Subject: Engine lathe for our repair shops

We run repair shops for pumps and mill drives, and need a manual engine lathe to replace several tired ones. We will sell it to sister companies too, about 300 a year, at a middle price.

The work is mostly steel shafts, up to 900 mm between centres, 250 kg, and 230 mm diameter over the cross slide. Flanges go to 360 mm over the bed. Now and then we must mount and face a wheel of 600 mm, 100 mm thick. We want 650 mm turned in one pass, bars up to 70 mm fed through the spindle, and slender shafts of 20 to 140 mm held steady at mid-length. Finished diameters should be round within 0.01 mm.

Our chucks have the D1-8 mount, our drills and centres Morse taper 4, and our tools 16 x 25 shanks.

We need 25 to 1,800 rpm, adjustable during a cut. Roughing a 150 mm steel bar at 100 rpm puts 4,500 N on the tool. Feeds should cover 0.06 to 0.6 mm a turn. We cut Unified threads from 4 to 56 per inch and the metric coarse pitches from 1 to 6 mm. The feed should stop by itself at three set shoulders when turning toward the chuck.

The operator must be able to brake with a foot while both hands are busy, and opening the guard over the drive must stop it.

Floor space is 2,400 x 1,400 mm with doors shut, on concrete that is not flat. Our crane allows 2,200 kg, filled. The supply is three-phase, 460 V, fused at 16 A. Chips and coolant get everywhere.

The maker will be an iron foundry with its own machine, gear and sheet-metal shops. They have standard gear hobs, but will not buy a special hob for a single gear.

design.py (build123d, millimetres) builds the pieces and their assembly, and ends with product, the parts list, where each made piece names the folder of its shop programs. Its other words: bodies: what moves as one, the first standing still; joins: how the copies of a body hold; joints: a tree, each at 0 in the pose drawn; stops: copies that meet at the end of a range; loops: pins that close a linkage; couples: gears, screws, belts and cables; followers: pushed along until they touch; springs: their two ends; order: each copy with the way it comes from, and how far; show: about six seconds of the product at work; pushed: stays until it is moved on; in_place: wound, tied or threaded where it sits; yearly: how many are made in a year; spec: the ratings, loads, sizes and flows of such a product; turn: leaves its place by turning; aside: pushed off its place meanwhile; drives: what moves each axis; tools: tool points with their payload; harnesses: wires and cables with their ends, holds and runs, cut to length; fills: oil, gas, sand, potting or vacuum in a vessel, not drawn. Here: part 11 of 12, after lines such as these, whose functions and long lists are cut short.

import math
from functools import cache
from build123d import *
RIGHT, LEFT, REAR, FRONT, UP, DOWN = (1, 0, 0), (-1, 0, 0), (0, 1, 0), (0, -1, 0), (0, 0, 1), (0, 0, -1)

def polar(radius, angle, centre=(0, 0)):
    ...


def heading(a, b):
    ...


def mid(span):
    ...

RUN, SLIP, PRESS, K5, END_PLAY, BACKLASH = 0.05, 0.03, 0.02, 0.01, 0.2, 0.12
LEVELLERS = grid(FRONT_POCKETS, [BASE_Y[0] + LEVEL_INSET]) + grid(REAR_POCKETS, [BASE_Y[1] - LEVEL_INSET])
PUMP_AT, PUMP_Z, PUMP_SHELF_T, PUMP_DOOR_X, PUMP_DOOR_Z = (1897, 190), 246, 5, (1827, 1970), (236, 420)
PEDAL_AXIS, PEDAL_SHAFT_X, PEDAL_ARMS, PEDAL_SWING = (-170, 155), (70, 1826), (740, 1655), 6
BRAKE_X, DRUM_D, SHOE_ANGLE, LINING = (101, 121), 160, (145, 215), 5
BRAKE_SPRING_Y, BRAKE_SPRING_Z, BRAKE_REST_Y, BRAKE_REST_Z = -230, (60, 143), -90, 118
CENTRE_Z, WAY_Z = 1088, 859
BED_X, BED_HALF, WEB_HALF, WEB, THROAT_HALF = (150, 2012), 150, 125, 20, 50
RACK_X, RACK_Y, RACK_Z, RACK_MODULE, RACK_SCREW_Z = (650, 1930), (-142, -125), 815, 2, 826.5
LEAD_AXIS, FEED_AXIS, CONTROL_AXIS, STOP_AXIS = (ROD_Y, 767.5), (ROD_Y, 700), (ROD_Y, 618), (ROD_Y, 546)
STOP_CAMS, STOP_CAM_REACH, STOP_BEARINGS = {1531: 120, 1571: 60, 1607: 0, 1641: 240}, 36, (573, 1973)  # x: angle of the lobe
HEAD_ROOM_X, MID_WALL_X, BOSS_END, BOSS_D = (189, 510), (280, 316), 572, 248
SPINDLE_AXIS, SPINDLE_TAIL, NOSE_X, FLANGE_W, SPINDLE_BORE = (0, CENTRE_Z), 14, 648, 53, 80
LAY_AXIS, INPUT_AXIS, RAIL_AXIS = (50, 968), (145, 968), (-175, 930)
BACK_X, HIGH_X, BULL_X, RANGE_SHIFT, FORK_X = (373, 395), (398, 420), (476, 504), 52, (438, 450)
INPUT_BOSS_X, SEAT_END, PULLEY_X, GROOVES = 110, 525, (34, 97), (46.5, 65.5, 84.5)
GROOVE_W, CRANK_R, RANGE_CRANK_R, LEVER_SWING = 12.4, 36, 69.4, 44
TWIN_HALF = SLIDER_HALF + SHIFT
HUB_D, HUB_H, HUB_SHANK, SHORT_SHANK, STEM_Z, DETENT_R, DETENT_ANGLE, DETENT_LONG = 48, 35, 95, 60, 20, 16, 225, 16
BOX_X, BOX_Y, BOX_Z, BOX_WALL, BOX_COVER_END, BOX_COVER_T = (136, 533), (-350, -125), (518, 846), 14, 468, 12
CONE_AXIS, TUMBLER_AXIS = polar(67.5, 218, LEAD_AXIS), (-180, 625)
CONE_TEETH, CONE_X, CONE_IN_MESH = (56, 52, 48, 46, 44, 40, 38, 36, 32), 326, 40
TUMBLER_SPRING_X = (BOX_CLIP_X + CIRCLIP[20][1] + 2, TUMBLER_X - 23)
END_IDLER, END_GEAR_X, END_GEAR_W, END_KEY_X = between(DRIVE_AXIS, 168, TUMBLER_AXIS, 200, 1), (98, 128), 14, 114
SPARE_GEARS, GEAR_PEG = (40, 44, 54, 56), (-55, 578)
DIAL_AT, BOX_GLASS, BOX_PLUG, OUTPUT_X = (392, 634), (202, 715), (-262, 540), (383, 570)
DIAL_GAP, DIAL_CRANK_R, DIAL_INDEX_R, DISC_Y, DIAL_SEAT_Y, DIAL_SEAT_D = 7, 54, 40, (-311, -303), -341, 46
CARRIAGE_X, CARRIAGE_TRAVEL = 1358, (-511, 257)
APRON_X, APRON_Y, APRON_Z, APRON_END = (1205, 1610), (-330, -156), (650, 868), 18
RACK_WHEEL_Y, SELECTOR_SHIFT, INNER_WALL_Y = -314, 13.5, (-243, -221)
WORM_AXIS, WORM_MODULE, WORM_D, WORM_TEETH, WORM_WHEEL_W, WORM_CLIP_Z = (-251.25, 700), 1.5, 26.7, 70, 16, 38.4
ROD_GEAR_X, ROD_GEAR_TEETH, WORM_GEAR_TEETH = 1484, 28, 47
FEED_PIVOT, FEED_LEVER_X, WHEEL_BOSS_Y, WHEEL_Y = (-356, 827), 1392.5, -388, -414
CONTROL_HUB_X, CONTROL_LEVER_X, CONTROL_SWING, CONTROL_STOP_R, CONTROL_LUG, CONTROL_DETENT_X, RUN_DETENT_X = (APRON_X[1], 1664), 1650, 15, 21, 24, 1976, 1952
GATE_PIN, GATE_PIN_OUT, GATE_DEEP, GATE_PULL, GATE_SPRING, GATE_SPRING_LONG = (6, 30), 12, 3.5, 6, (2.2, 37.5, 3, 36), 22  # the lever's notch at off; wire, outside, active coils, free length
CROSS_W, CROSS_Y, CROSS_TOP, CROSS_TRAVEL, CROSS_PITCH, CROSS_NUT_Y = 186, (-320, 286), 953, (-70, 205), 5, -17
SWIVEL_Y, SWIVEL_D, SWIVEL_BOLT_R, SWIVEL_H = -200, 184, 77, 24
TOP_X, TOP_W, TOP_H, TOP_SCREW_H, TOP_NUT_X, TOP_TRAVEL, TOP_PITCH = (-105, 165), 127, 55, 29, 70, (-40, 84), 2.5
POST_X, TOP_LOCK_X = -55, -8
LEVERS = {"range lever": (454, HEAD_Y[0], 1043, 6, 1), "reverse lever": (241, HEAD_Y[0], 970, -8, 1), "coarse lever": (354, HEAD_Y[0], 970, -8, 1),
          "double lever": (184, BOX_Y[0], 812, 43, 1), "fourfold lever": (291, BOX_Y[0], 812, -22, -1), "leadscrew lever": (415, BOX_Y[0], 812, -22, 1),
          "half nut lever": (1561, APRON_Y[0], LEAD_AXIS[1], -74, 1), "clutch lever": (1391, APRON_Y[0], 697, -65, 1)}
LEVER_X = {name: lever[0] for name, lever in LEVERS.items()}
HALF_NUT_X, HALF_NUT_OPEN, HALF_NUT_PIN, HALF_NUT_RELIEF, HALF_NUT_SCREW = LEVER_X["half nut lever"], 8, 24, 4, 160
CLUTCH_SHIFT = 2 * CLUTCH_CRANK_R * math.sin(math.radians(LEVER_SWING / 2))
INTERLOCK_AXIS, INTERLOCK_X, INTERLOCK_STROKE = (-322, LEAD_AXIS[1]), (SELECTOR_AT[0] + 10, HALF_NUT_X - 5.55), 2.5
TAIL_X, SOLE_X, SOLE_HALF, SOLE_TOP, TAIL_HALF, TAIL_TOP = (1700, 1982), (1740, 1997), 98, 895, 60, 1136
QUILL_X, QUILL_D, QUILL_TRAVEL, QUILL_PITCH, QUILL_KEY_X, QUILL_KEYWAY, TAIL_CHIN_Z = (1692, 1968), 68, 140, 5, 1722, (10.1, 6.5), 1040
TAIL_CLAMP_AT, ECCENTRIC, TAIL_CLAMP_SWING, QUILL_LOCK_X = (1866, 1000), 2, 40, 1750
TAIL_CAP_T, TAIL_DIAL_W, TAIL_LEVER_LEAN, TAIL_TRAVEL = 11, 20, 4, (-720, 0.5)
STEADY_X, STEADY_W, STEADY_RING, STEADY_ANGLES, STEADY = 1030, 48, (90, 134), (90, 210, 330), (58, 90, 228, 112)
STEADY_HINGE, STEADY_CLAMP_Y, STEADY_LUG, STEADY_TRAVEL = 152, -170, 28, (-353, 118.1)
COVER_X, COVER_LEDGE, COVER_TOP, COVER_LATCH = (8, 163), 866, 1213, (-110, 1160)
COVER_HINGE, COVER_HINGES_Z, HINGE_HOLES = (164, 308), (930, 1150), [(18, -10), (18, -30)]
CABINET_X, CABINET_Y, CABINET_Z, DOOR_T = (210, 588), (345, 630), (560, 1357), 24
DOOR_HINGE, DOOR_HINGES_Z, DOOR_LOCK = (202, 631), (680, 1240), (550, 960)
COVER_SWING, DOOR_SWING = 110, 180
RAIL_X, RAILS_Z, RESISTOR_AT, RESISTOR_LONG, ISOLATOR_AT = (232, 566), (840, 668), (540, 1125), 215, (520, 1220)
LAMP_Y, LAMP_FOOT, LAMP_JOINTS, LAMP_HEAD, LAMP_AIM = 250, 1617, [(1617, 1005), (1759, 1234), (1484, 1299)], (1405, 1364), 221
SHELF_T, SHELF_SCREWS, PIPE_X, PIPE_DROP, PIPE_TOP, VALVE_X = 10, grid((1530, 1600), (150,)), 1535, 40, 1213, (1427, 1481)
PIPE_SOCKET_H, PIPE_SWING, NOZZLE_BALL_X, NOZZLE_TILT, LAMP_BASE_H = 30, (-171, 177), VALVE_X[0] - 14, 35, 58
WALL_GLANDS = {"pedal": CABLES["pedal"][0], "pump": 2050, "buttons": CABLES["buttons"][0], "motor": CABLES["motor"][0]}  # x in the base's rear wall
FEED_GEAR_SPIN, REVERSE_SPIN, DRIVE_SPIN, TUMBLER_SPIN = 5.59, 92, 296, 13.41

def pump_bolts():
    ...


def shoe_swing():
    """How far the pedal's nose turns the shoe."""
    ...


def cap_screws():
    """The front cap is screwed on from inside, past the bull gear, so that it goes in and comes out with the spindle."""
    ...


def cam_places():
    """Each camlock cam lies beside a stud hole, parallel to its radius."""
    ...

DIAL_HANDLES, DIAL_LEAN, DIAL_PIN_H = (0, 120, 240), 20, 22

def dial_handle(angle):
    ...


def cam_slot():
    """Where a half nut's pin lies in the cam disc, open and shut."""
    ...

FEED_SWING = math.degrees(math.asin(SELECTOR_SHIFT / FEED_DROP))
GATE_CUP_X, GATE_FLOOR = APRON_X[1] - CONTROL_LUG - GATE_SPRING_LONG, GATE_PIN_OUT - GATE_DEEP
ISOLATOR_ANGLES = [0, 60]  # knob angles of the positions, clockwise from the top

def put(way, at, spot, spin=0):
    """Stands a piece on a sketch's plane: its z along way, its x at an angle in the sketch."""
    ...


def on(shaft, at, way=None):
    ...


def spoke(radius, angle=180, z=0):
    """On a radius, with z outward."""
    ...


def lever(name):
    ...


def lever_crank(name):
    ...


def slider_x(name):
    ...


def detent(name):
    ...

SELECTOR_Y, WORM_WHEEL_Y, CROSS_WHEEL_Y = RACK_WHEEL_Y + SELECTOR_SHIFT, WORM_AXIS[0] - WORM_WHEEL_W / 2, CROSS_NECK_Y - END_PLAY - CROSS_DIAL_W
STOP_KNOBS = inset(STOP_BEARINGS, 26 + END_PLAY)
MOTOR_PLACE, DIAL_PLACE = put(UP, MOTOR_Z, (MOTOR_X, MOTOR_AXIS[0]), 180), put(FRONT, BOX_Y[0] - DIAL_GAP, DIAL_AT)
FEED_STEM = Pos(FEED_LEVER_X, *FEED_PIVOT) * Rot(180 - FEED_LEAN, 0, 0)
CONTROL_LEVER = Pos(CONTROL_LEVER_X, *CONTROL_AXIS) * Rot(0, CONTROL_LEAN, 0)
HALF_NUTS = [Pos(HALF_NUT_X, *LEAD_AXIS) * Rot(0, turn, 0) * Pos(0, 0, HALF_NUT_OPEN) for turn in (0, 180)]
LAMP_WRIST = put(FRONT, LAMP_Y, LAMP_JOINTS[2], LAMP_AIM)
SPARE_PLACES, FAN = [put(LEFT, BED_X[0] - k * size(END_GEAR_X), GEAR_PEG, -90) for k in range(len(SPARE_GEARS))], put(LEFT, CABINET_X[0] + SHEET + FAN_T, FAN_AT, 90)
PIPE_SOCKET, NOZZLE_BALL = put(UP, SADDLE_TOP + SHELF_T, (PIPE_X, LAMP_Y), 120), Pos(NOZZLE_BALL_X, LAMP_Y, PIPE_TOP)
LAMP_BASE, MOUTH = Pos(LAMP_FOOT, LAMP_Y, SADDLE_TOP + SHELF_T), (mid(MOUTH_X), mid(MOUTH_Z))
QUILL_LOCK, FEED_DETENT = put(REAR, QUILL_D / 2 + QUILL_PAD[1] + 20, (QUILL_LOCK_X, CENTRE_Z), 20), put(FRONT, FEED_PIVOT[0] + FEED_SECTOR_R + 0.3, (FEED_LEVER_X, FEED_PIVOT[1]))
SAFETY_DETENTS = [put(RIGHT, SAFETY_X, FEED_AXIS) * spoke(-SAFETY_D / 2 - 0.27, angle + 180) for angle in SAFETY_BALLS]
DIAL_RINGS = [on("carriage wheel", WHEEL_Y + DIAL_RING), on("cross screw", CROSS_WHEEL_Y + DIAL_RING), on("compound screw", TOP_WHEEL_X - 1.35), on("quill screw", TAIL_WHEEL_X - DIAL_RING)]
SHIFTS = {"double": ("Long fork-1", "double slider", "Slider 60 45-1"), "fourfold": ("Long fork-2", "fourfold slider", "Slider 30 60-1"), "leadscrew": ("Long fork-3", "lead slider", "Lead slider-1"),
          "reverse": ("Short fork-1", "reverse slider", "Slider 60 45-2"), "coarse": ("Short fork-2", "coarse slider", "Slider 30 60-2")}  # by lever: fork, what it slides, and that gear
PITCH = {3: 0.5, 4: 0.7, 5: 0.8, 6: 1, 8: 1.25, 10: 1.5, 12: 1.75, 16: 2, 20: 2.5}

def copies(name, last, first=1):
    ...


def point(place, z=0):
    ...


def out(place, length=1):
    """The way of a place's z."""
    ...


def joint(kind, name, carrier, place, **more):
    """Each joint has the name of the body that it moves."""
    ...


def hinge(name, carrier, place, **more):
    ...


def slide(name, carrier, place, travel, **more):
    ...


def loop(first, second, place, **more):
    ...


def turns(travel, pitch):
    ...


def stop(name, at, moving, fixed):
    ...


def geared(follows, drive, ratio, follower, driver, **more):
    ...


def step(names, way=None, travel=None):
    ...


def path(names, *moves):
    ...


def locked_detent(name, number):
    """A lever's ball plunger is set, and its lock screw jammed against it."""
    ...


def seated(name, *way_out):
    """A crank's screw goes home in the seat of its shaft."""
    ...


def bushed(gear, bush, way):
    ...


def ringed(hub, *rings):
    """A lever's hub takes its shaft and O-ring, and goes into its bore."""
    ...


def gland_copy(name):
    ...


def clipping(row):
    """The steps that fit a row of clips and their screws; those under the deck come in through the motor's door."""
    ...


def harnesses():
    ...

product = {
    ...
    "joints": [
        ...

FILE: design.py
        hinge("tailstock clamp", "tailstock", on("tailstock clamp", TAIL_HALF), range=(0, TAIL_CLAMP_SWING), holds_by=["Clamp eccentric-1", "Draw bolt-1"]),
        slide("quill", "tailstock", put(LEFT, mid(QUILL_X), SPINDLE_AXIS), (0, QUILL_TRAVEL)),
        hinge("quill screw", "tailstock", on("quill screw", TAIL_X[1]), range=turns((0, QUILL_TRAVEL), -QUILL_PITCH), after={"quill lock": 60}),
        joint("screw", "quill lock", "tailstock", QUILL_LOCK, range=(0, 60), pitch=1.75),
        *[hinge(f"{shaft.split()[0]} dial", shaft, place, holds_by=[ring, f"{shaft.split()[0].title()} dial-1"])
          for shaft, place, ring in zip(("carriage wheel", "cross screw", "compound screw", "quill screw"), DIAL_RINGS, copies("Hub ring", 11, 8))],
        hinge("main switch", "frame", put(RIGHT, CABINET_X[0], ISOLATOR_AT), range=ISOLATOR_ANGLES, holds_by=["Isolator body-1", "Isolator knob-1"]),
        hinge("fan", "frame", FAN),
        hinge("cabinet door", "frame", put(UP, mid(DOOR_HINGES_Z), DOOR_HINGE), range=(0, DOOR_SWING), after={"door lock": 90}, lifts_off=True, holds_by="hand"),
        hinge("door lock", "cabinet door", put(REAR, CABINET_Y[1] + 2 + DOOR_T, DOOR_LOCK), range=(0, 90), holds_by=["Lock barrel-1", "Lock tongue-1"]),
        hinge("end cover", "frame", put(DOWN, mid(COVER_HINGES_Z), COVER_HINGE), range=(0, COVER_SWING), after={"cover knob": 9000}, lifts_off=True, holds_by="hand"),
        joint("screw", "cover knob", "frame", put(LEFT, COVER_X[0], COVER_LATCH), range=(0, 9000), pitch=1.75, comes_out=True),
        hinge("coolant pipe", "carriage", PIPE_SOCKET, range=PIPE_SWING, after={"nozzle": NOZZLE_TILT}, holds_by=["Thumb screw-6", "Coolant pipe-1"]),
        hinge("coolant valve", "coolant pipe", Pos(mid(VALVE_X), LAMP_Y, PIPE_TOP + 18), range=(0, 90), holds_by=["Coolant valve-1", "Valve lever-1"]),
        hinge("nozzle", "coolant pipe", NOZZLE_BALL * Rot(-90, 0, 0), range=(-NOZZLE_TILT, NOZZLE_TILT), holds_by=["Coolant valve-1", "Nozzle-1"]),  # its ball also leans sideways
        hinge("lamp turret", "carriage", LAMP_BASE, range=(-30, 90), holds_by=["Lamp foot-1", "Lamp turret-1"]),
        hinge("lamp shoulder", "lamp turret", put(FRONT, LAMP_Y, LAMP_JOINTS[0], heading(*LAMP_JOINTS[:2])), range=(-45, 0), holds_by=["Lamp turret-1", "Lamp lower arm-1"]),
        hinge("lamp elbow", "lamp shoulder", put(FRONT, LAMP_Y, LAMP_JOINTS[1], heading(*LAMP_JOINTS[1:])), range=(-100, 0), holds_by=["Lamp lower arm-1", "Lamp upper arm-1"]),
        hinge("lamp wrist", "lamp elbow", LAMP_WRIST, range=(-90, 20), holds_by=["Lamp upper arm-1", "Lamp head-1"]),
    ],
    "stops": [
        stop("pedal", 0, "Brake arm-1", "Base-1"), stop("pedal", PEDAL_SWING, "Brake arm-1", "Brake shoe-1"), stop("brake shoe", shoe_swing(), "Brake lining-1", "Motor pulley-1"),
        stop("double lever", LEVER_SWING, "Lever hub-1", "Stop pin-1"),
        stop("double lever", 0, "Lever hub-1", "Stop pin-1"), stop("fourfold lever", LEVER_SWING, "Lever hub-2", "Stop pin-2"), stop("fourfold lever", 0, "Lever hub-2", "Stop pin-2"),
        stop("leadscrew lever", LEVER_SWING, "Lever hub-3", "Stop pin-3"), stop("leadscrew lever", 0, "Lever hub-3", "Stop pin-3"),
        stop("range lever", LEVER_SWING, "Lever hub-4", "Stop pin-4"), stop("range lever", 0, "Lever hub-4", "Stop pin-4"), stop("reverse lever", LEVER_SWING, "Lever hub-5", "Stop pin-5"),
        stop("reverse lever", 0, "Lever hub-5", "Stop pin-5"), stop("coarse lever", LEVER_SWING, "Lever hub-6", "Stop pin-6"), stop("coarse lever", 0, "Lever hub-6", "Stop pin-6"),
        stop("carriage", CARRIAGE_TRAVEL[0], "Saddle-1", "Dowel-4"), stop("carriage", CARRIAGE_TRAVEL[1], "Saddle-1", "Tailstock sole-1"),
        stop("half nut lever", LEVER_SWING, "Lever hub-7", "Stop pin-7"), stop("half nut lever", 0, "Lever hub-7", "Stop pin-7"),
        stop("clutch lever", LEVER_SWING, "Lever hub-8", "Stop pin-8"), stop("clutch lever", 0, "Lever hub-8", "Stop pin-8"),
        stop("control hub.turn", CONTROL_SWING, "Control hub-1", "Index pin-2"), stop("control hub.turn", -CONTROL_SWING, "Control hub-1", "Index pin-2"),
        stop("control hub.slide", 0, "Control hub-1", "Apron-1"), stop("control hub.slide", GATE_PULL, "Gate cup-1", "Apron-1"),
        stop("cross slide", CROSS_TRAVEL[0], "Cross nut-1", "Saddle-1"), stop("cross slide", CROSS_TRAVEL[1], "Cross nut-1", "Saddle-1"),
        stop("compound", TOP_TRAVEL[0], "Compound screw-1", "Compound nut-1"), stop("compound", TOP_TRAVEL[1], "Compound-1", "Compound nut-1"),
        stop("steady clamp", STEADY_TRAVEL[1], "Thumb screw-4", "Follow rest-1"), stop("tailstock clamp", TAIL_CLAMP_SWING, "Clamp eccentric-1", "Stop pin-9"),
        stop("tailstock", TAIL_TRAVEL[1], "Tailstock sole-1", "Cap screw M8x25-5"), stop("quill", QUILL_TRAVEL, "Quill-1", "Quill key-1"),
    ],
    # The ratios are those of the gears that stand in mesh: low range, half nuts open, feed lever at neutral. Shifted levers change or make couples
    "couples": [
        *[geared(slider, f"{name} lever", 2 * (LEVER_X[f"{name} lever"] - slider_x(f"{name} lever")) / LEVER_SWING, gear, jaw) for name, (jaw, slider, gear) in SHIFTS.items()],
        *[geared(f"{name} fork", f"{name} lever", LEVERS[f"{name} lever"][4], jaw, gear) for name, (jaw, _, gear) in SHIFTS.items()],  # the groove keeps a fork upright
        geared("layshaft", "spindle", -84 / 20, "Back gear-1", "Bull gear-1"),
        geared("input shaft", "layshaft", -58 / 18, "Input shaft-1", "Range gear-1"),
        {"follows": "motor", "drive": "input shaft", "between": ["Motor pulley-1", "Input pulley-1"], "belt": "Belt-1"},
        geared("reverse shaft", "spindle", -100 / 60, "Slider 60 45-2", "Spindle feed gear-1"),
        geared("reverse idler", "spindle", -75 / 60, "Idler-2", "Spindle feed gear-1"),
        geared("drive shaft", "reverse shaft", -30 / 60, "Twin gear 60 30-2", "Slider 30 60-2"),
        geared("end idler", "drive shaft", -48 / 120, "End idler-1", "End gear 48-1"),
        geared("tumbler shaft", "end idler", -120 / 80, "End gear 80-1", "End idler-1"),
        geared("tumbler idler", "tumbler shaft", -32 / 60, "Idler-1", "Tumbler pinion-1"),
        geared("cone shaft", "tumbler idler", -60 / CONE_IN_MESH, "Cone gear 40-1", "Idler-1"),
        geared("sliding shaft", "cone shaft", -45 / 45, "Slider 60 45-1", "Twin gear 30 45-1"),
        geared("feed rod", "sliding shaft", -30 / 60, "Twin gear 60 30-1", "Slider 30 60-1"),
        geared("leadscrew", "feed rod", -45 / 45, "Lead slider-1", "Gear 45-1"),
        geared("rack pinion", "carriage wheel", 18 / 72, "Gear 72-1", "Handwheel shaft-1"),
        geared("carriage", "rack pinion", -math.pi * 16 * RACK_MODULE / 360, "Rack-1", "Rack pinion-1"),
        geared("feed sleeve", "feed rod", 1, "Key 8x7x28-5", "Feed rod-1"),
        geared("control rod", "control hub.turn", 1, "Control rod-1", "Key 8x7x28-4"),
        geared("rod gear", "feed sleeve", 1, "Rod gear-1", "Feed clutch-1"),  # through the dog clutch, which is in
        geared("feed clutch", "clutch lever", -CLUTCH_SHIFT / LEVER_SWING, "Feed clutch-1", "Clutch pin-1"),
        geared("worm", "rod gear", -ROD_GEAR_TEETH / WORM_GEAR_TEETH, "Gear 47-1", "Rod gear-1"),
        geared("worm wheel", "worm", 1 / WORM_TEETH, "Worm wheel-1", "Worm-1"),
        geared("feed selector", "feed lever", SELECTOR_SHIFT / FEED_SWING, "Selector shaft-1", "Feed lever-1"),
        geared("cross slide", "cross screw", -CROSS_PITCH / 360, "Cross nut-1", "Cross screw-1", left=True),
        geared("cross idler", "cross screw", 18 / 60, "Idler-3", "Cross screw-1"),
        geared("compound", "compound screw", TOP_PITCH / 360, "Compound nut-1", "Compound screw-1"),
        geared("follow finger 1", "follow screw 1", -PITCH[10] / 360, "Follow finger-1", "Follow screw-1"),
        geared("follow finger 2", "follow screw 2", -PITCH[10] / 360, "Follow finger-2", "Follow screw-2"),
        geared("steady finger 2", "steady screw 2", -PITCH[10] / 360, "Steady finger-1", "Steady screw-1"),
        geared("steady finger 3", "steady screw 3", -PITCH[10] / 360, "Steady finger-2", "Steady screw-2"),
        geared("steady finger 1", "steady screw 1", -PITCH[10] / 360, "Steady finger-3", "Steady screw-3"),
        geared("quill", "quill screw", -QUILL_PITCH / 360, "Quill nut-1", "Quill screw-1", left=True),
    ],
    "loops": [
        loop("range fork", "range lever", lever_crank("range lever") * Pos(RANGE_CRANK_R, 0, -12), type="slot", along=UP),
        loop("range fork", "range cluster", on("layshaft", mid(FORK_X)), type="slot", along=REAR),
        loop("half nut lever", "lower half nut", HALF_NUTS[1] * put(FRONT, -46, (0, HALF_NUT_PIN)), type="slot", along=out(put(FRONT, 0, (0, 0)) * spoke(0, heading(*cam_slot())))),
        loop("half nut lever", "upper half nut", HALF_NUTS[0] * put(FRONT, -46, (0, HALF_NUT_PIN)), type="slot", along=out(put(FRONT, 0, (0, 0)) * spoke(0, heading(*cam_slot())))),
    ],
    "followers": [
        {"joint": "pedal switch", "between": ["Limit plunger-1", "Brake arm-1"], "toward": -1}, {"joint": "double lever ball", "between": ["Detent ball-1", "Gearbox cover-1"], "toward": 1},
        {"joint": "fourfold lever ball", "between": ["Detent ball-2", "Gearbox cover-1"], "toward": 1},
        {"joint": "leadscrew lever ball", "between": ["Detent ball-3", "Gearbox cover-1"], "toward": 1},
        {"joint": "range lever ball", "between": ["Detent ball-4", "Headstock-1"], "toward": 1}, {"joint": "reverse lever ball", "between": ["Detent ball-5", "Headstock-1"], "toward": 1},
        {"joint": "coarse lever ball", "between": ["Detent ball-6", "Headstock-1"], "toward": 1}, {"joint": "tumbler.turn", "between": ["Tumbler yoke-1", "Selector disc-1"], "toward": 1},
        {"joint": "tumbler.slide", "between": ["Tumbler yoke-1", "Pin 8x50-4"], "toward": 1}, {"joint": "tumbler pinion", "between": ["Circlip 32-1", "Tumbler yoke-1"], "toward": 1},
        {"joint": "half nut lever ball", "between": ["Detent ball-7", "Apron-1"], "toward": 1}, {"joint": "clutch lever ball", "between": ["Detent ball-8", "Apron-1"], "toward": 1},
        {"joint": "reverse switch", "between": ["Rod switch plunger-1", "Switch cam-1"], "toward": -1},
        {"joint": "forward switch", "between": ["Rod switch plunger-2", "Switch cam-1"], "toward": -1},
        {"joint": "control rod ball", "between": ["Detent ball-9", "Control rod-1"], "toward": 1}, {"joint": "stop rod ball", "between": ["Detent ball-10", "Stop rod-1"], "toward": 1},
        {"joint": "run ball", "between": ["Detent ball-13", "Control rod-1"], "toward": 1}, {"joint": "feed lever ball", "between": ["Detent ball-14", "Feed lever-1"], "toward": 1},
        {"joint": "brake shoe", "between": ["Brake shoe-1", "Brake arm-1"], "toward": -1},
        {"joint": "trip lever", "between": ["Trip finger-1", "Clutch pin-1"], "toward": 1},  # as when a stop cam holds its foot back
        {"joint": "interlock", "between": ["Interlock bar-1", "Half nut shaft-1", "Selector shaft-1"], "pushed": True},
    ],
    "springs": [{"copy": "Brake spring-1", "from": ["frame", [mid(BRAKE_X), BRAKE_SPRING_Y, BRAKE_SPRING_Z[0]]], "to": ["pedal", [mid(BRAKE_X), BRAKE_SPRING_Y, BRAKE_SPRING_Z[1]]]},
                {"copy": "Dial spring-1", "from": ["selector dial", point(put(FRONT, DISC_Y[0], DIAL_AT))], "to": ["frame", point(put(FRONT, DIAL_SEAT_Y, DIAL_AT))]},
                {"copy": "Gate spring-1", "from": ["carriage", [APRON_X[1] - CONTROL_LUG, *CONTROL_AXIS]], "to": ["control hub", [GATE_CUP_X, *CONTROL_AXIS]]},
                {"copy": "Tumbler spring-1", "from": ["tumbler shaft", [TUMBLER_SPRING_X[0], *TUMBLER_AXIS]], "to": ["tumbler pinion", [TUMBLER_SPRING_X[1], *TUMBLER_AXIS]]}],
    # One motor drives all: 36 N m through 140:160 and 58:18 x 84:20 in the low range, as drawn; the feeds come off the spindle.
    # Speed and torque are the low range's, to 277 rpm; 32 : 44 : 60 gives 2000 rpm at 113 Hz. The brake is the inverter's and the pedal's, and holds nothing by itself
    "drives": [{"joint": "spindle", "by": ["Motor housing-1", "Motor shaft-1"], "rated": 390, "peak": 580, "speed": 1660, "brake": True}],
    "tools": [{"on": "Spindle-1", "at": [NOSE_X, *SPINDLE_AXIS], "payload_kg": 300}, {"on": "Toolpost-1", "at": [CARRIAGE_X + POST_X, SWIVEL_Y, CENTRE_Z], "payload_kg": 5}],
    "fills": [{"in": "Headstock-1", "of": "mineral oil", "litres": 13}, {"in": "Gearbox-1", "of": "mineral oil", "litres": 11},
              {"in": "Apron-1", "of": "mineral oil", "litres": 1.5}, {"in": "Base-1", "of": "water", "litres": 27}],  # the coolant is an emulsion that keeps rust off
    # Supply: three phases and earth, 460 V, 12.5 A: cable Mains, terminals X1, isolator Q0. Cabinet, door, base, inverter and both motors are earthed.
    # Inverter and motors are of the 400 V class, which takes 380 to 480 V.
    # Main motor, 5.5 kW, 9.8 A: breaker Q1, contactor K1, inverter with braking resistor, cable Motor. Coolant pump, 90 W: Q2, K2, cable Pump.
    # 24 V DC, 5 A, from Q3 and supply G1. Stop button (cable Buttons) and the end cover's key switch (Cover) lie in series with K1's coil.
    # Relay K3 frees the inverter: it picks up only with the control rod at off (Rod), and holds itself until pedal (Pedal), cover or stop button opens.
    # Rod switches, jog button and speed knob go to the inverter's inputs, the pump switch to K2, the pickup (Pickup) to the display board; lamp, 50 W (Lamp).
    # Air: filter low in the cabinet's side, fan (24 V, harness Fan), switchgear, inverter, two filters high in the door; 45 m3/h pass, and with the walls they carry off 300 W at 13 degrees.
    # Oil: strainer, pump on the layshaft, pipe, both taper bearings, sump. Ways: apron, riser, hand pump, gallery, groove in the vee; oilers elsewhere.
    # Feed: safety clutch, rod, sleeve, dog clutch, worm, selector gear, and rack pinion or cross screw. Threads: shear pin, leadscrew, half nuts.
    # Inch threads, 48 : 120 : 80 as drawn: nine cone gears and two levers give 36 threads of 4 to 56 an inch; 20 as drawn.
    # Feeds, 28 : 47, 1 : 70, 60 : 72 and a pinion of 32: 2.85 a turn over the threads an inch, and four times that with the coarse lever; 0.14 as drawn.
    # With the dial at its first gear the levers give 0.05, 0.10, 0.20, 0.41 and, in coarse, 0.82 a turn, and the dial eight steps between each two.
    # Metric threads, N : 127 x 120 : 80: the pitch is N / 2 over the threads an inch, 0.5 to 7 with change gears of 40, 44, 48, 54 and 56 teeth.
    # Coolant: sump, pump, hose with a loop for the carriage's travel, standpipe, valve, nozzle, trough, sump.
    "harnesses": harnesses(),
    "order": [
        # Base, brake, motor and coolant pump
        step(["Base-1"]), step(["Drain plug-4"], REAR, 14), step(["Sight glass-3"], REAR, 12), step(["Drain strainer-1"], UP, 250), step([gland_copy(f"{name} wall") for name in WALL_GLANDS], REAR, 10),
        *clipping("pedal"), *clipping("buttons"), *clipping("cover"), *clipping("pump"), step(["Washer M6-4"], REAR, 5), step(["Cover screw-19"], REAR, 14),
        *[move for k, (_, y) in enumerate(LEVELLERS, 1) for move in (
            {"group": f"leveller {k}", "steps": [step([f"Levelling screw-{k}"]), step([f"Nut M16-{k}"], DOWN, 80)]}, path([f"@leveller {k}"], (0, 0, 61), (0, math.copysign(80, y), 0)))],
        step(copies("Stud M16", 4), UP, 40), step(copies("Nut M16", 10, 7), UP, 75), path(["Motor plate-1"], (0, 0, 61), (-500, 0, 0)), step(copies("Nut M16", 14, 11), UP, 50),
        path(["Motor housing-1", "Motor cowl-1", "Motor shaft-1"], (0, 0, 24), (-540, 0, 0)), path(copies("Bolt M10x25", 2), (0, 0, 26), (0, -26, 0), (0, 0, 30), (-400, 0, 0)),
        path(["Bolt M10x25-3", "Bolt M10x25-4"], (0, 0, 26), (0, 26, 0), (0, 0, 30), (-400, 0, 0)), step(["Brake spring-1"], UP, 15),
        path(["Brake arm-1"], (0, 0, 110), (-200, 0, 0)),
        {"group": "treadle", "steps": [
            step(copies("Pedal arm", 2)), step(["Tread-1"], (0, -1, 1), 60),
        ]},
        step(["@treadle"], FRONT, 250), step(["Pedal shaft-1"], LEFT, 1850), path(["Pin 8x50-1"], (0, 0, 90), (-200, 0, 0)), step(["Pin 8x50-2", "Pin 8x50-3"], DOWN, 53),
        {"group": "brake", "steps": [
            step(["Brake anchor-1"]), step(["Brake stud-1"], RIGHT, 20), step(["Brake shoe-1"], RIGHT, 30), step(["Brake lining-1"], (0, *polar(-1, mid(SHOE_ANGLE))), 20), step(["Circlip 20-16"], RIGHT, 8),
        ]},
        path(["@brake"], (0, 0, 70), (-300, 0, 0)), step(copies("Cap screw M12x35", 10, 9), LEFT, 37),
        step(["Switch bracket-1"], LEFT, 160), step(copies("Cover screw", 16, 15), LEFT, 14),
        path(["Limit switch-1", "Limit plunger-1"], (0, 0, 60), (0, 20, 0), (-300, 0, 0)), path(copies("Limit switch screw", 2), (0, 42, 0), (0, 0, 60), (-300, 0, 0)),
        step(["Motor pulley-1"], LEFT, 85), step(["Set screw M8x10-9"], out(on("motor", GROOVES[1]) * spoke(29)), 70),
        step(["Coolant pump-1"], REAR, 400) | {"turn": {"at": [*PUMP_AT, mid(PUMP_DOOR_Z)], "axis": LEFT, "angle": 90}}, step(["Pump shelf-1"], REAR, 200), step(copies("Cover screw", 2), REAR, 14),
        *[path([screw], (0, 0, 70), (math.copysign(18, x - PUMP_AT[0]), 0, 0), (0, 250, 0)) for screw, (x, _) in zip(copies("Cap screw M6x16", 32, 29), pump_bolts())],
        path(["Hose elbow-1"], (20, 0, 0), (0, 80, 0), (0, 0, 10), (-100, 0, 0), (0, 200, 0)),
        step(["Grommet-1"], UP, 20),
        # Bed
        step(["Bed-1"], UP, 100), path(copies("Bed bolt", 4), (0, 0, 70), (0, -200, 0)), path(copies("Bed bolt", 8, 5), (0, 0, 70), (0, 200, 0)), step(copies("Dowel", 3), UP, 20),
        step([gland_copy("rod wall")], REAR, 10), *clipping("lamp"), *clipping("loop"), step(["Gap block-1"], UP, 150),
        step(copies("Cap screw M12x35", 4), UP, 37), step(["Rack-1"], FRONT, 30), step(["Gap rack-1"], FRONT, 30), step(copies("Cap screw M6x25", 9), FRONT, 27), step(copies("Dowel", 10, 7), FRONT, 34),
        {"group": "steady clamp", "steps": [step(["Stud M16-5"]), step(["Self locking nut-1"], DOWN, 20), step(["Clamp plate-1"], UP, 110), step(["Nut M16-16"], UP, 85)]},
        step(["@steady clamp"], RIGHT, BED_X[1] - STEADY_X + 40),
        # Feed gearbox
        {"group": "gearbox", "steps": [
            step(["Gearbox-1"]), step(["Small grommet-1"], DOWN, 12), step(["Twin gear 60 30-1"], FRONT, 220), path(["Gear 45-1"], (-30, 0, 0), (0, -220, 0)),
            {"group": "feed output shaft", "steps": [
                step(["Feed output shaft-1"]), step(["Key 6x6x56-1"], out(on("feed rod", LEVER_X["fourfold lever"]) * spoke(0, 0)), 8),
                step(["Key 6x6x20-1"], out(on("feed rod", LEVER_X["leadscrew lever"] + TWIN_HALF) * spoke(0, 0)), 8),
            ]},
            step(["@feed output shaft"], LEFT, 430), step(["Circlip 20-7"], LEFT, 16), step(["Circlip 20-8"], RIGHT, 42),
            step(["Bearing 6004 outer-1", "Bearing 6004 inner-1"], LEFT, 14), step(["Bearing 6004 outer-2", "Bearing 6004 inner-2"], RIGHT, 40),
            step(["Set screw M6x6-1"], out(on("feed rod", LEVER_X["fourfold lever"]) * spoke(16)), 8),
            path(["Set screw M6x6-2"], out(on("feed rod", LEVER_X["leadscrew lever"] + TWIN_HALF + 6) * spoke(16), 30), (-20, 0, 0), (0, -200, 0)),
            {"group": "lead output shaft", "steps": [
                step(["Lead output shaft-1"]), step(["Key 6x6x56-2"], out(on("leadscrew", OUTPUT_X[0] + 44) * spoke(0, 0)), 8), step(["Circlip 20-9"], RIGHT, 102),
                step(["Bearing 6004 outer-3", "Bearing 6004 inner-3"], RIGHT, 100),
            ]},
            step(["@lead output shaft"], LEFT, 440), step(["Bearing 6004 outer-4", "Bearing 6004 inner-4"], RIGHT, 54), step(["Circlip 20-10"], RIGHT, 42),
            path(["Lead slider-1"], (-66, 0, 0), (0, -220, 0)),
            step(["Slider 60 45-1"], FRONT, 220), path(["Slider 30 60-1"], (0, 0, 6), (0, -220, 0)),
            {"group": "sliding shaft", "steps": [
                step(["Sliding shaft-1"]), step(["Key 6x6x56-3"], out(on("sliding shaft", LEVER_X["double lever"]) * spoke(0, 0)), 8),
                step(["Key 6x6x56-4"], out(on("sliding shaft", LEVER_X["fourfold lever"]) * spoke(0, 0)), 8),
            ]},
            step(["@sliding shaft"], LEFT, 270), step(["Circlip 20-11"], LEFT, 16), step(["Bearing 6004 outer-5", "Bearing 6004 inner-5"], LEFT, 14),
            path(["Bearing 6004 outer-6", "Bearing 6004 inner-6"], (-150, 0, 0), (0, -150, 0)), path(["Twin gear 30 45-1"], (0, -8, -6), (0, -160, 0)), step(["Cone gear 56-1"], FRONT, 160),
            step(["Cone gear 52-1"], FRONT, 160), step(["Cone gear 48-1"], FRONT, 160), step(["Cone gear 46-1"], FRONT, 160), step(["Cone gear 44-1"], FRONT, 160),
            step(["Cone gear 40-1"], FRONT, 160), step(["Cone gear 38-1"], FRONT, 160), step(["Cone gear 36-1"], FRONT, 160), step(["Cone gear 32-1"], FRONT, 160),
            {"group": "cone shaft", "steps": [
                step(["Cone shaft-1"]), step(["Key 6x6x56-5"], out(on("cone shaft", LEVER_X["double lever"]) * spoke(0, 0)), 8),
                step(["Key 6x6x100-1"], out(on("cone shaft", CONE_X + 54) * spoke(0, 0)), 8),
            ]},
            step(["@cone shaft"], LEFT, 400), step(["Circlip 20-12"], LEFT, 16), path(["Circlip 20-13"], (-58, 0, 0), (0, -130, 0)), step(["Bearing 6004 outer-7", "Bearing 6004 inner-7"], LEFT, 14),
            step(["Set screw M6x6-3"], out(on("cone shaft", LEVER_X["double lever"]) * spoke(16)), 8), step(["Circlip 20-1"], FRONT, 60), step(["Circlip 20-2"], FRONT, 60),
            step(["Bearing 6004 outer-8", "Bearing 6004 inner-8"], LEFT, 400),
            {"group": "tumbler", "steps": [
                step(["Tumbler yoke-1"]), step(["Lock pin-1"], FRONT, 10), bushed("Idler-1", "Idler bush-1", RIGHT), step(["@Idler-1"], RIGHT, 40), step(["Idler stud-1"], RIGHT, 30), step(["Tumbler pinion-1"], RIGHT, 40), step(["Circlip 32-1"], LEFT, 10),
            ]},
            path(["@tumbler"], (0, 0, -14), (-12, 0, 0), (0, -220, 0)),
            {"group": "tumbler shaft", "steps": [
                step(["Tumbler shaft-1"]), step(["Key 6x6x100-2"], out(on("tumbler shaft", CONE_X + 45) * spoke(0, 0)), 8),
            ]},
            step(["@tumbler shaft"], LEFT, 400), step(["Tumbler spring-1"], LEFT, 280), step(["Spring washer-1"], LEFT, 60), step(["Circlip 20-14"], LEFT, 54),
            path(["Circlip 20-15"], (-58, 0, 0), (0, -200, 0)), step(["Bearing 6004 outer-9", "Bearing 6004 inner-9"], LEFT, 52),
            step(["Drain plug-1"], RIGHT, 14), step(["Filler plug-2"], LEFT, 14), step(["Left bearing plate-1"], LEFT, 42), step(copies("Cover screw", 26, 20), LEFT, 18),
            step(["Drive shaft seal-2"], LEFT, 42), step(["Right bearing plate-1"], RIGHT, 42), step(copies("Cap screw M6x16", 28, 25), RIGHT, 18), step(copies("Drive shaft seal", 4, 3), RIGHT, 42),
        ]},
        path(["@gearbox"], (0, 0, 2), (0, -260, 0)), *[path(pair, (0, -250, 0)) for pair in (copies("Bonded seal M12", 2), copies("Cap screw M12x35", 6, 5))],
        *[path(pair, (0, -37, 0), (-70, 0, 0), (0, -220, 0)) for pair in (copies("Bonded seal M12", 4, 3), copies("Cap screw M12x35", 8, 7))],
        {"group": "button plate", "steps": [
            step(["Button plate-1"]),
            step(["Speed pot-1", "Speed knob-1"], FRONT, 45), step(["Panel nut-1"], REAR, 45), step(["Estop body-1", "Estop head-1"], FRONT, 45),
            step(["Panel nut-2"], REAR, 45), step(["Estop contacts-1"], REAR, 20), step(["Jog barrel-1", "Jog button-1"], FRONT, 45), step(["Panel nut-3"], REAR, 45),
            step(["Switch contacts-1"], REAR, 20), step(["Pilot body-1"], FRONT, 45), step(["Panel nut-4"], REAR, 45),
            step(["Switch head-1", "Switch handle-1"], FRONT, 45), step(["Panel nut-5"], REAR, 45), step(["Switch contacts-2"], REAR, 20),
        ]},
        step(["@button plate"], FRONT, 60), step(copies("Plate screw", 6), FRONT, 10),
        {"group": "gearbox cover", "steps": [
            step(["Gearbox cover-1"]), step(["Index plate-1"], FRONT, 10), step(["Stop pin-1"], FRONT, 12),
            {"group": "double lever crank", "steps": [
                step(["Shift crank-1"]), step(["Shift pin-1"], REAR, 14), step(["Long fork-1"], REAR, 26),
            ]},
            step(["@double lever crank"], REAR, 14), *ringed("Lever hub-1", 4), step(["Lever stem-1"], out(lever("double lever") * spoke(8, 90, STEM_Z)), 30),
            step(["Lever knob-1"], out(lever("double lever") * spoke(8, 90, STEM_Z) * Pos(0, 0, 34)), 20), seated("double lever", (0, 80, 0)), *locked_detent("double lever", 1),
            step(["Stop pin-2"], FRONT, 12),
            {"group": "fourfold lever crank", "steps": [
                step(["Shift crank-2"]), step(["Shift pin-2"], REAR, 14), step(["Long fork-2"], REAR, 26),
            ]},
            step(["@fourfold lever crank"], REAR, 14), *ringed("Lever hub-2", 5), step(["Lever stem-2"], out(lever("fourfold lever") * spoke(8, 90, STEM_Z)), 30),
            step(["Lever knob-2"], out(lever("fourfold lever") * spoke(8, 90, STEM_Z) * Pos(0, 0, 34)), 20), seated("fourfold lever", (0, 80, 0)), *locked_detent("fourfold lever", 2),
            step(["Stop pin-3"], FRONT, 12),
            {"group": "leadscrew lever crank", "steps": [
                step(["Shift crank-3"]), step(["Shift pin-3"], REAR, 14), step(["Long fork-3"], REAR, 26),
            ]},
            step(["@leadscrew lever crank"], REAR, 14), *ringed("Lever hub-3", 6), step(["Lever stem-3"], out(lever("leadscrew lever") * spoke(8, 90, STEM_Z)), 30),
            step(["Lever knob-3"], out(lever("leadscrew lever") * spoke(8, 90, STEM_Z) * Pos(0, 0, 34)), 20), seated("leadscrew lever", (0, 80, 0)), *locked_detent("leadscrew lever", 3),
            step(["Index pin-1"], FRONT, 12), step(["Dial seal-1"], FRONT, 8), step(["Selector dial-1"], FRONT, 60),
            step(["Lever stem-4"], out(DIAL_PLACE * dial_handle(DIAL_HANDLES[0]) * Pos(0, 0, 14)), 30),
            step(["Lever knob-4"], out(DIAL_PLACE * dial_handle(DIAL_HANDLES[0]) * Pos(0, 0, 14) * Pos(0, 0, 34)), 20),
            step(["Lever stem-5"], out(DIAL_PLACE * dial_handle(DIAL_HANDLES[1]) * Pos(0, 0, 14)), 30),
            step(["Lever knob-5"], out(DIAL_PLACE * dial_handle(DIAL_HANDLES[1]) * Pos(0, 0, 14) * Pos(0, 0, 34)), 20),
            step(["Lever stem-6"], out(DIAL_PLACE * dial_handle(DIAL_HANDLES[2]) * Pos(0, 0, 14)), 30),
            step(["Lever knob-6"], out(DIAL_PLACE * dial_handle(DIAL_HANDLES[2]) * Pos(0, 0, 14) * Pos(0, 0, 34)), 20), step(["Dial spring-1"], REAR, 40), step(["Selector disc-1"], REAR, 16),
            step(["Cross pin-1"], UP, 70), step(["Pin 8x50-4"], REAR, 12), step(["Sight glass-1"], FRONT, 12),
        ]},
        step(["Gearbox gasket-1"], FRONT, 20), path(["@gearbox cover"], (0, -22, 0), (0, 0, 3.5), (0, -130, 0)), step(copies("Cap screw M6x16", 7), FRONT, 18), step(["Lever plate-1"], UP, 10),
        # Headstock
        {"group": "headstock", "steps": [
            step(["Headstock-1"]), step(["Headstock plate-1"], FRONT, 10), step(["Stop pin-4"], FRONT, 12),
            {"group": "range lever crank", "steps": [
                step(["Range crank-1"]), step(["Pin 12x45-1"], REAR, 14),
            ]},
            step(["@range lever crank"], REAR, 14), *ringed("Lever hub-4", 1), step(["Long stem-1"], out(lever("range lever") * spoke(8, 90, STEM_Z)), 30),
            step(["Lever knob-7"], out(lever("range lever") * spoke(8, 90, STEM_Z) * Pos(0, 0, 56)), 20), seated("range lever", (0, 0, 180)), *locked_detent("range lever", 4),
            step(["Stop pin-5"], FRONT, 12),
            {"group": "reverse lever crank", "steps": [
                step(["Shift crank-4"]), step(["Shift pin-4"], REAR, 14), step(["Short fork-1"], REAR, 26),
            ]},
            step(["@reverse lever crank"], REAR, 14), *ringed("Lever hub-5", 2), step(["Short stem-1"], out(lever("reverse lever") * spoke(8, 90, STEM_Z)), 30),
            step(["Lever knob-8"], out(lever("reverse lever") * spoke(8, 90, STEM_Z) * Pos(0, 0, 16)), 20), seated("reverse lever", (0, 100, 0), (0, 0, 300)), *locked_detent("reverse lever", 5),
            step(["Sight glass-2"], FRONT, 12), step(["Drain plug-2"], RIGHT, 14), step(["Dowel-4"], RIGHT, 18),
        ]},
        step(["@headstock"], UP, 100), *[path(four, (0, 0, 46), (10, 0, 0), (0, 0, 350)) for four in (copies("Bonded seal M16", 4), copies("Bed bolt", 12, 9))],
        step(["Bolt M10x25-7", "Bolt M10x45-9"], REAR, 42),
        step(["Bearing 6004 outer-10", "Bearing 6004 inner-10"], LEFT, 150),
        {"group": "drive shaft", "steps": [step(["Drive shaft-1"]), step(["Circlip 20-3"], LEFT, 70), step(["Circlip 20-4"], RIGHT, 92)]},
        step(["@drive shaft"], LEFT, 240), step(["Bearing 6004 outer-11", "Bearing 6004 inner-11"], LEFT, 70),
        path(["Key 6x6x56-6"], (0, *polar(12, DRIVE_SPIN)), (80, 0, 0), (0, 0, 330)), step(["Twin gear 60 30-2"], RIGHT, 70),
        step(["Set screw M6x6-4"], out(on("drive shaft", LEVER_X["coarse lever"]) * spoke(16)), 8), path(["Bearing 6004 outer-12", "Bearing 6004 inner-12"], (-50, 0, 0), (0, 0, 250)),
        path(["Circlip 20-6"], (-50, 0, 0), (0, 0, 250)), path(["Slider 60 45-2"], (0, 40, 0), (0, 0, 260)),
        {"group": "reverse shaft", "steps": [
            step(["Reverse shaft-1"]), step(["Key 6x6x56-7"], out(on("reverse shaft", LEVER_X["reverse lever"]) * spoke(0, 0)), 8),
        ]},
        step(["@reverse shaft"], LEFT, 240), step(["Circlip 20-5"], LEFT, 16), step(["Bearing 6004 outer-13", "Bearing 6004 inner-13"], LEFT, 14),
        step(["Key 6x6x56-8"], out(on("reverse shaft", LEVER_X["coarse lever"]) * spoke(0, 0)), 8), step(["Slider 30 60-2"], RIGHT, 70), step(["Stop pin-6"], FRONT, 12),
        path(["Short fork-2"], (0, -22, 0), (0, 0, 60), (0, 60, 0), (0, 0, 200)), step(["Shift crank-5"], UP, 280), path(["Shift pin-5"], (0, -38, 0), (0, 0, 80), (0, 80, 0), (0, 0, 200)),
        *ringed("Lever hub-6", 3), step(["Short stem-2"], out(lever("coarse lever") * spoke(8, 90, STEM_Z)), 30),
        step(["Lever knob-9"], out(lever("coarse lever") * spoke(8, 90, STEM_Z) * Pos(0, 0, 16)), 20), seated("coarse lever", (70, 0, 0), (0, 100, 0), (0, 0, 300)), *locked_detent("coarse lever", 6),
        path(["Range fork-1"], (0, 90, 0), (0, 0, 320)), step(["Fork rail-1"], LEFT, 370), step(["Bearing 6204 outer-1", "Bearing 6204 inner-1"], LEFT, 18),
        {"group": "range cluster", "steps": [
            step(["Back gear-1"]), step(["Key 8x7x50-1"], out(on("layshaft", BACK_X[0] + 50) * Rot(0, 0, 180) * spoke(0, 0)), 8), step(["Range gear-1"], LEFT, 110),
        ]},
        path(["@range cluster"], (0, 50, 0), (0, 0, 340)),
        {"group": "layshaft", "steps": [
            step(["Layshaft-1"]), step(["Key 8x7x160-1"], out(on("layshaft", MID_WALL_X[1] + 106) * spoke(0, 0)), 8),
        ]},
        step(["@layshaft"], LEFT, 370), step(["Bearing 6204 outer-2", "Bearing 6204 inner-2"], LEFT, 160), step(["Bore cap-1"], LEFT, 10),
        {"group": "oil pump", "steps": [step(["Oil pump-1", "Oil pump shaft-1"]), step(["Pipe union-1"], UP, 10), step(["Oil strainer-1"], DOWN, 10)]},
        path(["@oil pump"], (-32, 0, 0), (0, 0, 330)), step(copies("Cap screw M6x20", 2), LEFT, 120), step([*copies("Drain plug", 6, 5), "Large plug-1"], LEFT, 16),
        step(["Feed shaft cover-1"], LEFT, 60), step(copies("Cap screw M6x20", 5, 3), LEFT, 22), step(["Drive shaft seal-1"], LEFT, 60),
        step(["Bearing 6204 outer-3", "Bearing 6204 inner-3"], LEFT, 18), step(["Input gear-1"], UP, 300),
        {"group": "input shaft", "steps": [
            step(["Input shaft-1"]), step(["Key 8x7x28-1"], out(on("input shaft", HIGH_X[0] + 17) * spoke(0, 0)), 8),
        ]},
        step(["@input shaft"], LEFT, 430), step(["Bearing 6206 outer-1", "Bearing 6206 inner-1"], LEFT, 95),
        step(["Set screw M6x6-5"], out(on("input shaft", HIGH_X[0] + 28) * spoke(21)), 10), step(["Input cap-1"], LEFT, 80), step(copies("Cap screw M6x16", 10, 8), LEFT, 18),
        step(["Input seal-1"], LEFT, 80), path(["Bearing 32020 cup-1", "Bearing 32020 cone-1"], (-45, 0, 0), (0, 0, 250)),
        bushed("Idler-2", "Idler bush-2", RIGHT), step(["@Idler-2"], UP, 180), step(["Idler stud-2"], LEFT, 30),
        step(["Bearing 32022 cup-1"], RIGHT, 40),
        path(["Bull gear-1"], (0, *polar(20, heading(LAY_AXIS, SPINDLE_AXIS))), (0, 0, 240)), path(["Spindle feed gear-1"], (0, *polar(30, 16)), (0, 0, 220)),
        {"group": "spindle", "steps": [
            step(["Spindle-1"]), *[step([cam], out(on("spindle", NOSE_X) * place), 50) for cam, place in zip(copies("Nose cam", 6), cam_places())], step(copies("Set screw M6x16", 6), RIGHT, 20),
            step(["Spindle cap-1"], LEFT, 590), step(["Bearing 32022 cone-1"], LEFT, 570), step(["Key 12x8x70-1"], out(on("spindle", BULL_X[1] - 45) * spoke(0, 0)), 8),
        ]},
        step(["@spindle"], RIGHT, 606), step(["Bearing 6020 outer-1", "Bearing 6020 inner-1"], LEFT, 185), step(["Pulse nut-1"], LEFT, 160), step(["Pulse nut-2"], LEFT, 140),
        *[path([screw], (-72, 0, 0), (0, math.copysign(17, y), 0), (0, 0, 260)) for screw, (y, _) in zip(copies("Cap screw M6x70", 4), cap_screws())],
        step(["Set screw M8x10-1"], out(on("spindle", HIGH_X[0]) * spoke(61, 90, 50)), 12),
        step(["Set screw M8x10-2"], out(put(RIGHT, LEVER_X["reverse lever"], SPINDLE_AXIS, FEED_GEAR_SPIN) * spoke(60, 90, -10)), 12), step(["Pickup bracket-1"], LEFT, 20),
        step(["Cover screw-3", "Cover screw-4"], LEFT, 14), step(["Pickup barrel-1", "Pickup nuts-1"], LEFT, 30), *clipping("pickup"),
        step(["Oil pipe-1"], UP, 220), step(["Lid gasket-1"], UP, 20), step(["Headstock lid-1"], UP, 20), step(copies("Cap screw M6x16", 16, 11), UP, 18), step(["Filler plug-1"], UP, 14),
        step(["Tool mat-1"], UP, 10),
        # End gears and belts
        step(["Quadrant-1"], LEFT, 30), step(copies("Bolt M10x45", 2), LEFT, 32), step(["Key 6x6x20-2"], out(on("drive shaft", END_KEY_X) * spoke(0, 0)), 8),
        step(["End gear 48-1"], LEFT, 35), step(["Set screw M6x6-6"], out(on("drive shaft", END_GEAR_X[0] + 6) * spoke(16)), 8),
        step(["Key 6x6x20-3"], out(on("tumbler shaft", END_KEY_X) * spoke(0, 0)), 8), step(["End gear 80-1"], LEFT, 35),

        step(["Set screw M6x6-7"], out(on("tumbler shaft", END_GEAR_X[0] + 6) * spoke(16)), 8),
        {"group": "end idlers", "steps": [step(["End idler-1"]), step(["End idler bush-1"], LEFT, 20), step(["Metric idler-1"], LEFT, 20), step(copies("Cap screw M6x25", 16, 14), LEFT, 28)]},
        step(["@end idlers"], LEFT, 35), step(["Quadrant stud-1"], LEFT, 45), step(["Gear peg-1"], LEFT, 20), *[step([f"End gear {count}-1"], LEFT, 125) for count in SPARE_GEARS],
        step(copies("Set screw M6x6", 19, 16), UP, 8),
        step(["Key 8x7x50-2"], out(on("input shaft", PULLEY_X[0] + 31) * spoke(0, 0)), 8), step(["Input pulley-1"], LEFT, 70),
        step(["Set screw M8x10-10"], out(on("input shaft", GROOVES[1]) * spoke(25)), 62), {"put": copies("Belt", 3), "in_place": "wound"},
        path(["Belt shield-1"], (0, 0, 12), (-9, 0, 0), (0, 0, 26), (0, 200, 0)), step(copies("Cover screw", 18, 17), LEFT, 14), *clipping("shield"),
        # Saddle and apron
        step(["Saddle-1"], UP, 100), step(copies("Keeper", 4), DOWN, 15), path(copies("Cap screw M6x20", 9, 6), (0, 0, -35), (0, -200, 0)),
        path(copies("Cap screw M6x20", 13, 10), (0, 0, -35), (0, 200, 0)), step(copies("Vee wiper", 2), UP, 60), step(copies("Flat wiper", 2), UP, 60), step(copies("Button screw M4x12", 4), LEFT, 18),
        step(copies("Button screw M4x12", 8, 5), RIGHT, 18), step(["Lock block-1"], FRONT, 40), step(["Carriage lock-1"], UP, 95), step(["Way pump-1"], FRONT, 45), step(copies("Oiler", 5, 4), UP, 8),
        {"group": "apron", "steps": [
            step(["Apron-1"]), step(["Apron plate-1"], FRONT, 65), step(["Half nut-1"], UP, 150), step(["Half nut-2"], UP, 100), step(copies("Dowel", 6, 5), UP, 20),
            step(["Interlock bar-1"], RIGHT, 225), step(["Oiler-3"], RIGHT, 8),
            path(["Half nut cam-1"], (-14, 0, 0), (0, 0, 150)), path(["Shift pin-6"], (0, -40, 0), (-40, 0, 0), (0, 0, 150)),
            path(["Shift pin-7"], (0, -40, 0), (-40, 0, 0), (0, 0, 150)), step(["Stop pin-7"], FRONT, 12), ringed("Lever hub-7")[0],
            step(["@Lever hub-7"], FRONT, 100) | {"aside": {"Interlock bar-1": [-INTERLOCK_STROKE, 0, 0]}},
            step(["Lever stem-7"], out(lever("half nut lever") * spoke(8, 90, STEM_Z)), 30), step(["Lever knob-10"], out(lever("half nut lever") * spoke(8, 90, STEM_Z) * Pos(0, 0, 34)), 20),
            seated("half nut lever", (0, 0, 120)), *locked_detent("half nut lever", 7), step(["Stop pin-8"], FRONT, 12),
            path(["Rod gear-1"], (-20, 0, 0), (0, 0, 200)), path(["Feed clutch-1"], (-5, 0, 0), (0, 0, 200)), step(["Sleeve seal-1"], LEFT, 10),
            {"group": "feed sleeve", "steps": [step(["Feed sleeve-1"]), step(["Key 8x7x28-5"], REAR, 14)]},
            step(["@feed sleeve"], LEFT, 410), step(["Circlip 32-2"], UP, 200), step(["Key 8x7x28-2"], UP, 200), step(["Input seal-2"], RIGHT, 12),
            path(["Gear 47-1"], (0, -8, 0), (0, 0, 220)), path(["Thrust bearing race-4", "Thrust bearing washer-4"], (2, 0, 0), (0, -10, 0), (0, 0, 200)),
            {"group": "worm", "steps": [step(["Worm-1"]), step(["Key 8x7x28-3"], out(on("worm", ROD_GEAR_X + 15) * spoke(0, 0)), 8)]},
            step(["@worm"], RIGHT, 280), step(["Thrust bearing race-5", "Thrust bearing washer-5"], RIGHT, 40), step(["Worm plug-1"], RIGHT, 26),
            step(["Set screw M6x6-8"], out(on("worm", ROD_GEAR_X + 18) * spoke(21)), 8), path(["Worm wheel-1"], (0, -26.3, 0), (46, 0, 6), (0, 0, 160)), step(["Circlip 32-3"], REAR, 8),
            step(["Clutch crank-1"], UP, 210), *ringed("Lever hub-8", 7), step(["Lever stem-8"], out(lever("clutch lever") * spoke(8, 90, STEM_Z)), 30),
            step(["Lever knob-11"], out(lever("clutch lever") * spoke(8, 90, STEM_Z) * Pos(0, 0, 34)), 20), seated("clutch lever", (0, 0, 200)), *locked_detent("clutch lever", 8),
            step(["Trip finger-1"], UP, 270),
            {"group": "trip lever", "steps": [step(["Trip lever-1"]), step(["Trip shaft-1"], FRONT, 12), step(["Hub ring-12"], FRONT, 30)]},
            step(["@trip lever"], REAR, 42), step(["Washer M6-5"], FRONT, 25), step(["Cover screw-27"], FRONT, 35), step(["Large plug-4"], FRONT, 16),
            step(["Clutch pin-1"], REAR, 130), step(["Large plug-2"], REAR, 16),
            step(["Gear 72-1"], UP, 130),
            {"group": "rack pinion", "steps": [
                step(["Rack pinion-1"]), step(["Key 6x6x20-4"], out(on("rack pinion", RACK_WHEEL_Y + 12) * spoke(0, 0)), 8),
            ]},
            step(["@rack pinion"], REAR, 190), path(["Set screw M6x6-9"], out(on("rack pinion", RACK_WHEEL_Y + 18) * spoke(16), 12), (-45, 0, 0), (0, 0, 120)),
            path(["Gear 60-1"], (0, 6, 0), (80, 0, 0), (0, 0, 170)),
            {"group": "selector shaft", "steps": [
                step(["Selector shaft-1"]), step(["Key 6x6x70-1"], out(on("worm wheel", SELECTOR_Y + 36) * spoke(0, 0)), 8),
            ]},
            step(["@selector shaft"], REAR, 220), step(["Set screw M6x6-10"], out(on("worm wheel", SELECTOR_Y + 18) * spoke(16)), 8), step(["Feed lever-1"], UP, 110), step(["Shift pin-8"], RIGHT, 39),
            path(["Detent-14", "Detent ball-14"], (0, 20, 0), (-30, 0, 0), (0, 0, 100)), bushed("Idler-3", "Idler bush-3", REAR), step(["@Idler-3"], UP, 70),
            path(["Idler stud-3"], (0, 25, 0), (0, 0, 80)), step(["Handwheel shaft-1"], REAR, 310), step(["Hub ring-8"], FRONT, 60), step(["Carriage dial-1"], FRONT, 75),
            step(["Key 5x5x20-1"], out(on("carriage wheel", WHEEL_Y - 16) * spoke(0, 0)), 8), step(["Handwheel-1"], FRONT, 50), step(["Nut M12-1"], FRONT, 15),
            step(["Wheel handle-1"], FRONT, 20),
            step(["Short stem-3"], out(FEED_STEM * Pos(0, 0, 14)), 30), step(["Lever knob-12"], out(FEED_STEM * Pos(0, 0, 14) * Pos(0, 0, 16)), 20), step(["Level window-1"], FRONT, 8),
            step(["Drain plug-3"], FRONT, 14), step(["Index pin-2"], RIGHT, 20), step(["Control hub-1"], RIGHT, 60), step(["Gate spring-1"], LEFT, 35), step(["Gate cup-1"], LEFT, 30),
            step(["Circlip 32-4"], LEFT, 8),
            {"group": "control lever", "steps": [step(["Control lever-1"]), step(["Nut M12-5"], REAR, 25)]}, step(["@control lever"], FRONT, 16),
            step(["Control knob-1"], out(CONTROL_LEVER), 20), step(["Key 8x7x28-4"], REAR, 22),
            {"group": "thread dial", "steps": [
                step(["Thread dial body-1"]), step(["Thread dial gear-1"], REAR, 45), step(["Thread dial-1"], UP, 120),
            ]},
            step(["@thread dial"], RIGHT, 20), step(copies("Cap screw M6x25", 18, 17), RIGHT, 80),
        ]},
        path(["@apron"], (0, 0, -42), (0, -300, 0)), step(copies("Cap screw M8x35", 10, 7), UP, 60), step(["Large plug-3"], UP, 20),
        # Leadscrew and rods
        step(["Feed coupling-1"], RIGHT, 30), step(["Cross pin-2"], out(on("feed rod", 0) * spoke(0, 90)), 42), step(["Rod switch-1", "Rod switch plunger-1"], RIGHT, 20),
        step(["Rod switch-2", "Rod switch plunger-2"], RIGHT, 20), step(copies("Rod switch screw", 4), RIGHT, 18), step(["Switch cam-1"], RIGHT, 20),
        step(copies("Hood spacer", 2), RIGHT, 60), step(["Hood end-1"], RIGHT, 20), step(["Leadscrew-1"], RIGHT, 1500), step(["Shear pin-1"], out(on("leadscrew", 0) * spoke(0, 90)), 36),
        step(["Feed rod-1"], RIGHT, 1500), step(["Control rod-1"], RIGHT, 1500),
        *[path([f"Detent-{k}", f"Detent ball-{k}"], out(place, -26), (0, 0, rise), (0, -250, 0)) for k, place, rise in zip((11, 12), SAFETY_DETENTS, (1, -18))],
        path(["Set screw M6x16-7"], out(on("control rod", BOX_X[1] + END_PLAY) * spoke(0, 90), 19), (25, 0, 0), (0, 0, -12), (0, -250, 0)),
        step(["Lead thrust race-1", "Lead thrust washer-1"], RIGHT, 55), step(["End bracket-1"], RIGHT, 80), step(["Lead thrust race-2", "Lead thrust washer-2"], RIGHT, 35),
        step(["Self locking nut-3"], RIGHT, 25), step(["Bore cap-2"], RIGHT, 10),
        step(["Cap screw M8x35-1"], FRONT, 37), path(["Cap screw M8x35-2", "Cap screw M8x35-3"], (0, 100, 0), (0, 0, 300)), step(copies("Oiler", 2), FRONT, 8), step(["Oiler-11"], UP, 8),
        *[step([f"Detent-{k}", f"Detent ball-{k}"], DOWN, 25) for k in (9, 13)],
        {"group": "stop rod", "steps": [
            step(["Stop rod-1"]), step(["Stop cam-1"], RIGHT, 480), step(["Stop cam-2"], RIGHT, 480), step(["Stop cam-3"], RIGHT, 480), step(["Stop cam-4"], RIGHT, 480),
            *[step([screw], (0, *polar(1, a)), 20) for screw, a in zip(copies("Set screw M8x10", 6, 3), STOP_CAMS.values())], step(["Stop knob-1"], LEFT, 60),
            step(["Set screw M8x10-7"], out(on("stop rod", STOP_KNOBS[0]) * spoke(22.5, 0)), 18), step(["Stop knob-2"], RIGHT, 60),
            step(["Set screw M8x10-8"], out(on("stop rod", STOP_KNOBS[1]) * spoke(22.5, 0)), 18), step(["Stop bearing-1"], LEFT, 40), step(["Stop bearing-2"], RIGHT, 40),
            step(["Detent-10", "Detent ball-10"], out(detent("stop rod"), -1), 20),
        ]},
        path(["@stop rod"], (0, 1.5, 5.5), (200, 0, 0), (0, 2, 0), (800, 0, 0), (0, -200, 0)), step(copies("Cap screw M6x25", 13, 10), UP, 27),
        step(["Hood-1"], FRONT, 150), step(copies("Cover screw", 6, 5), RIGHT, 62),
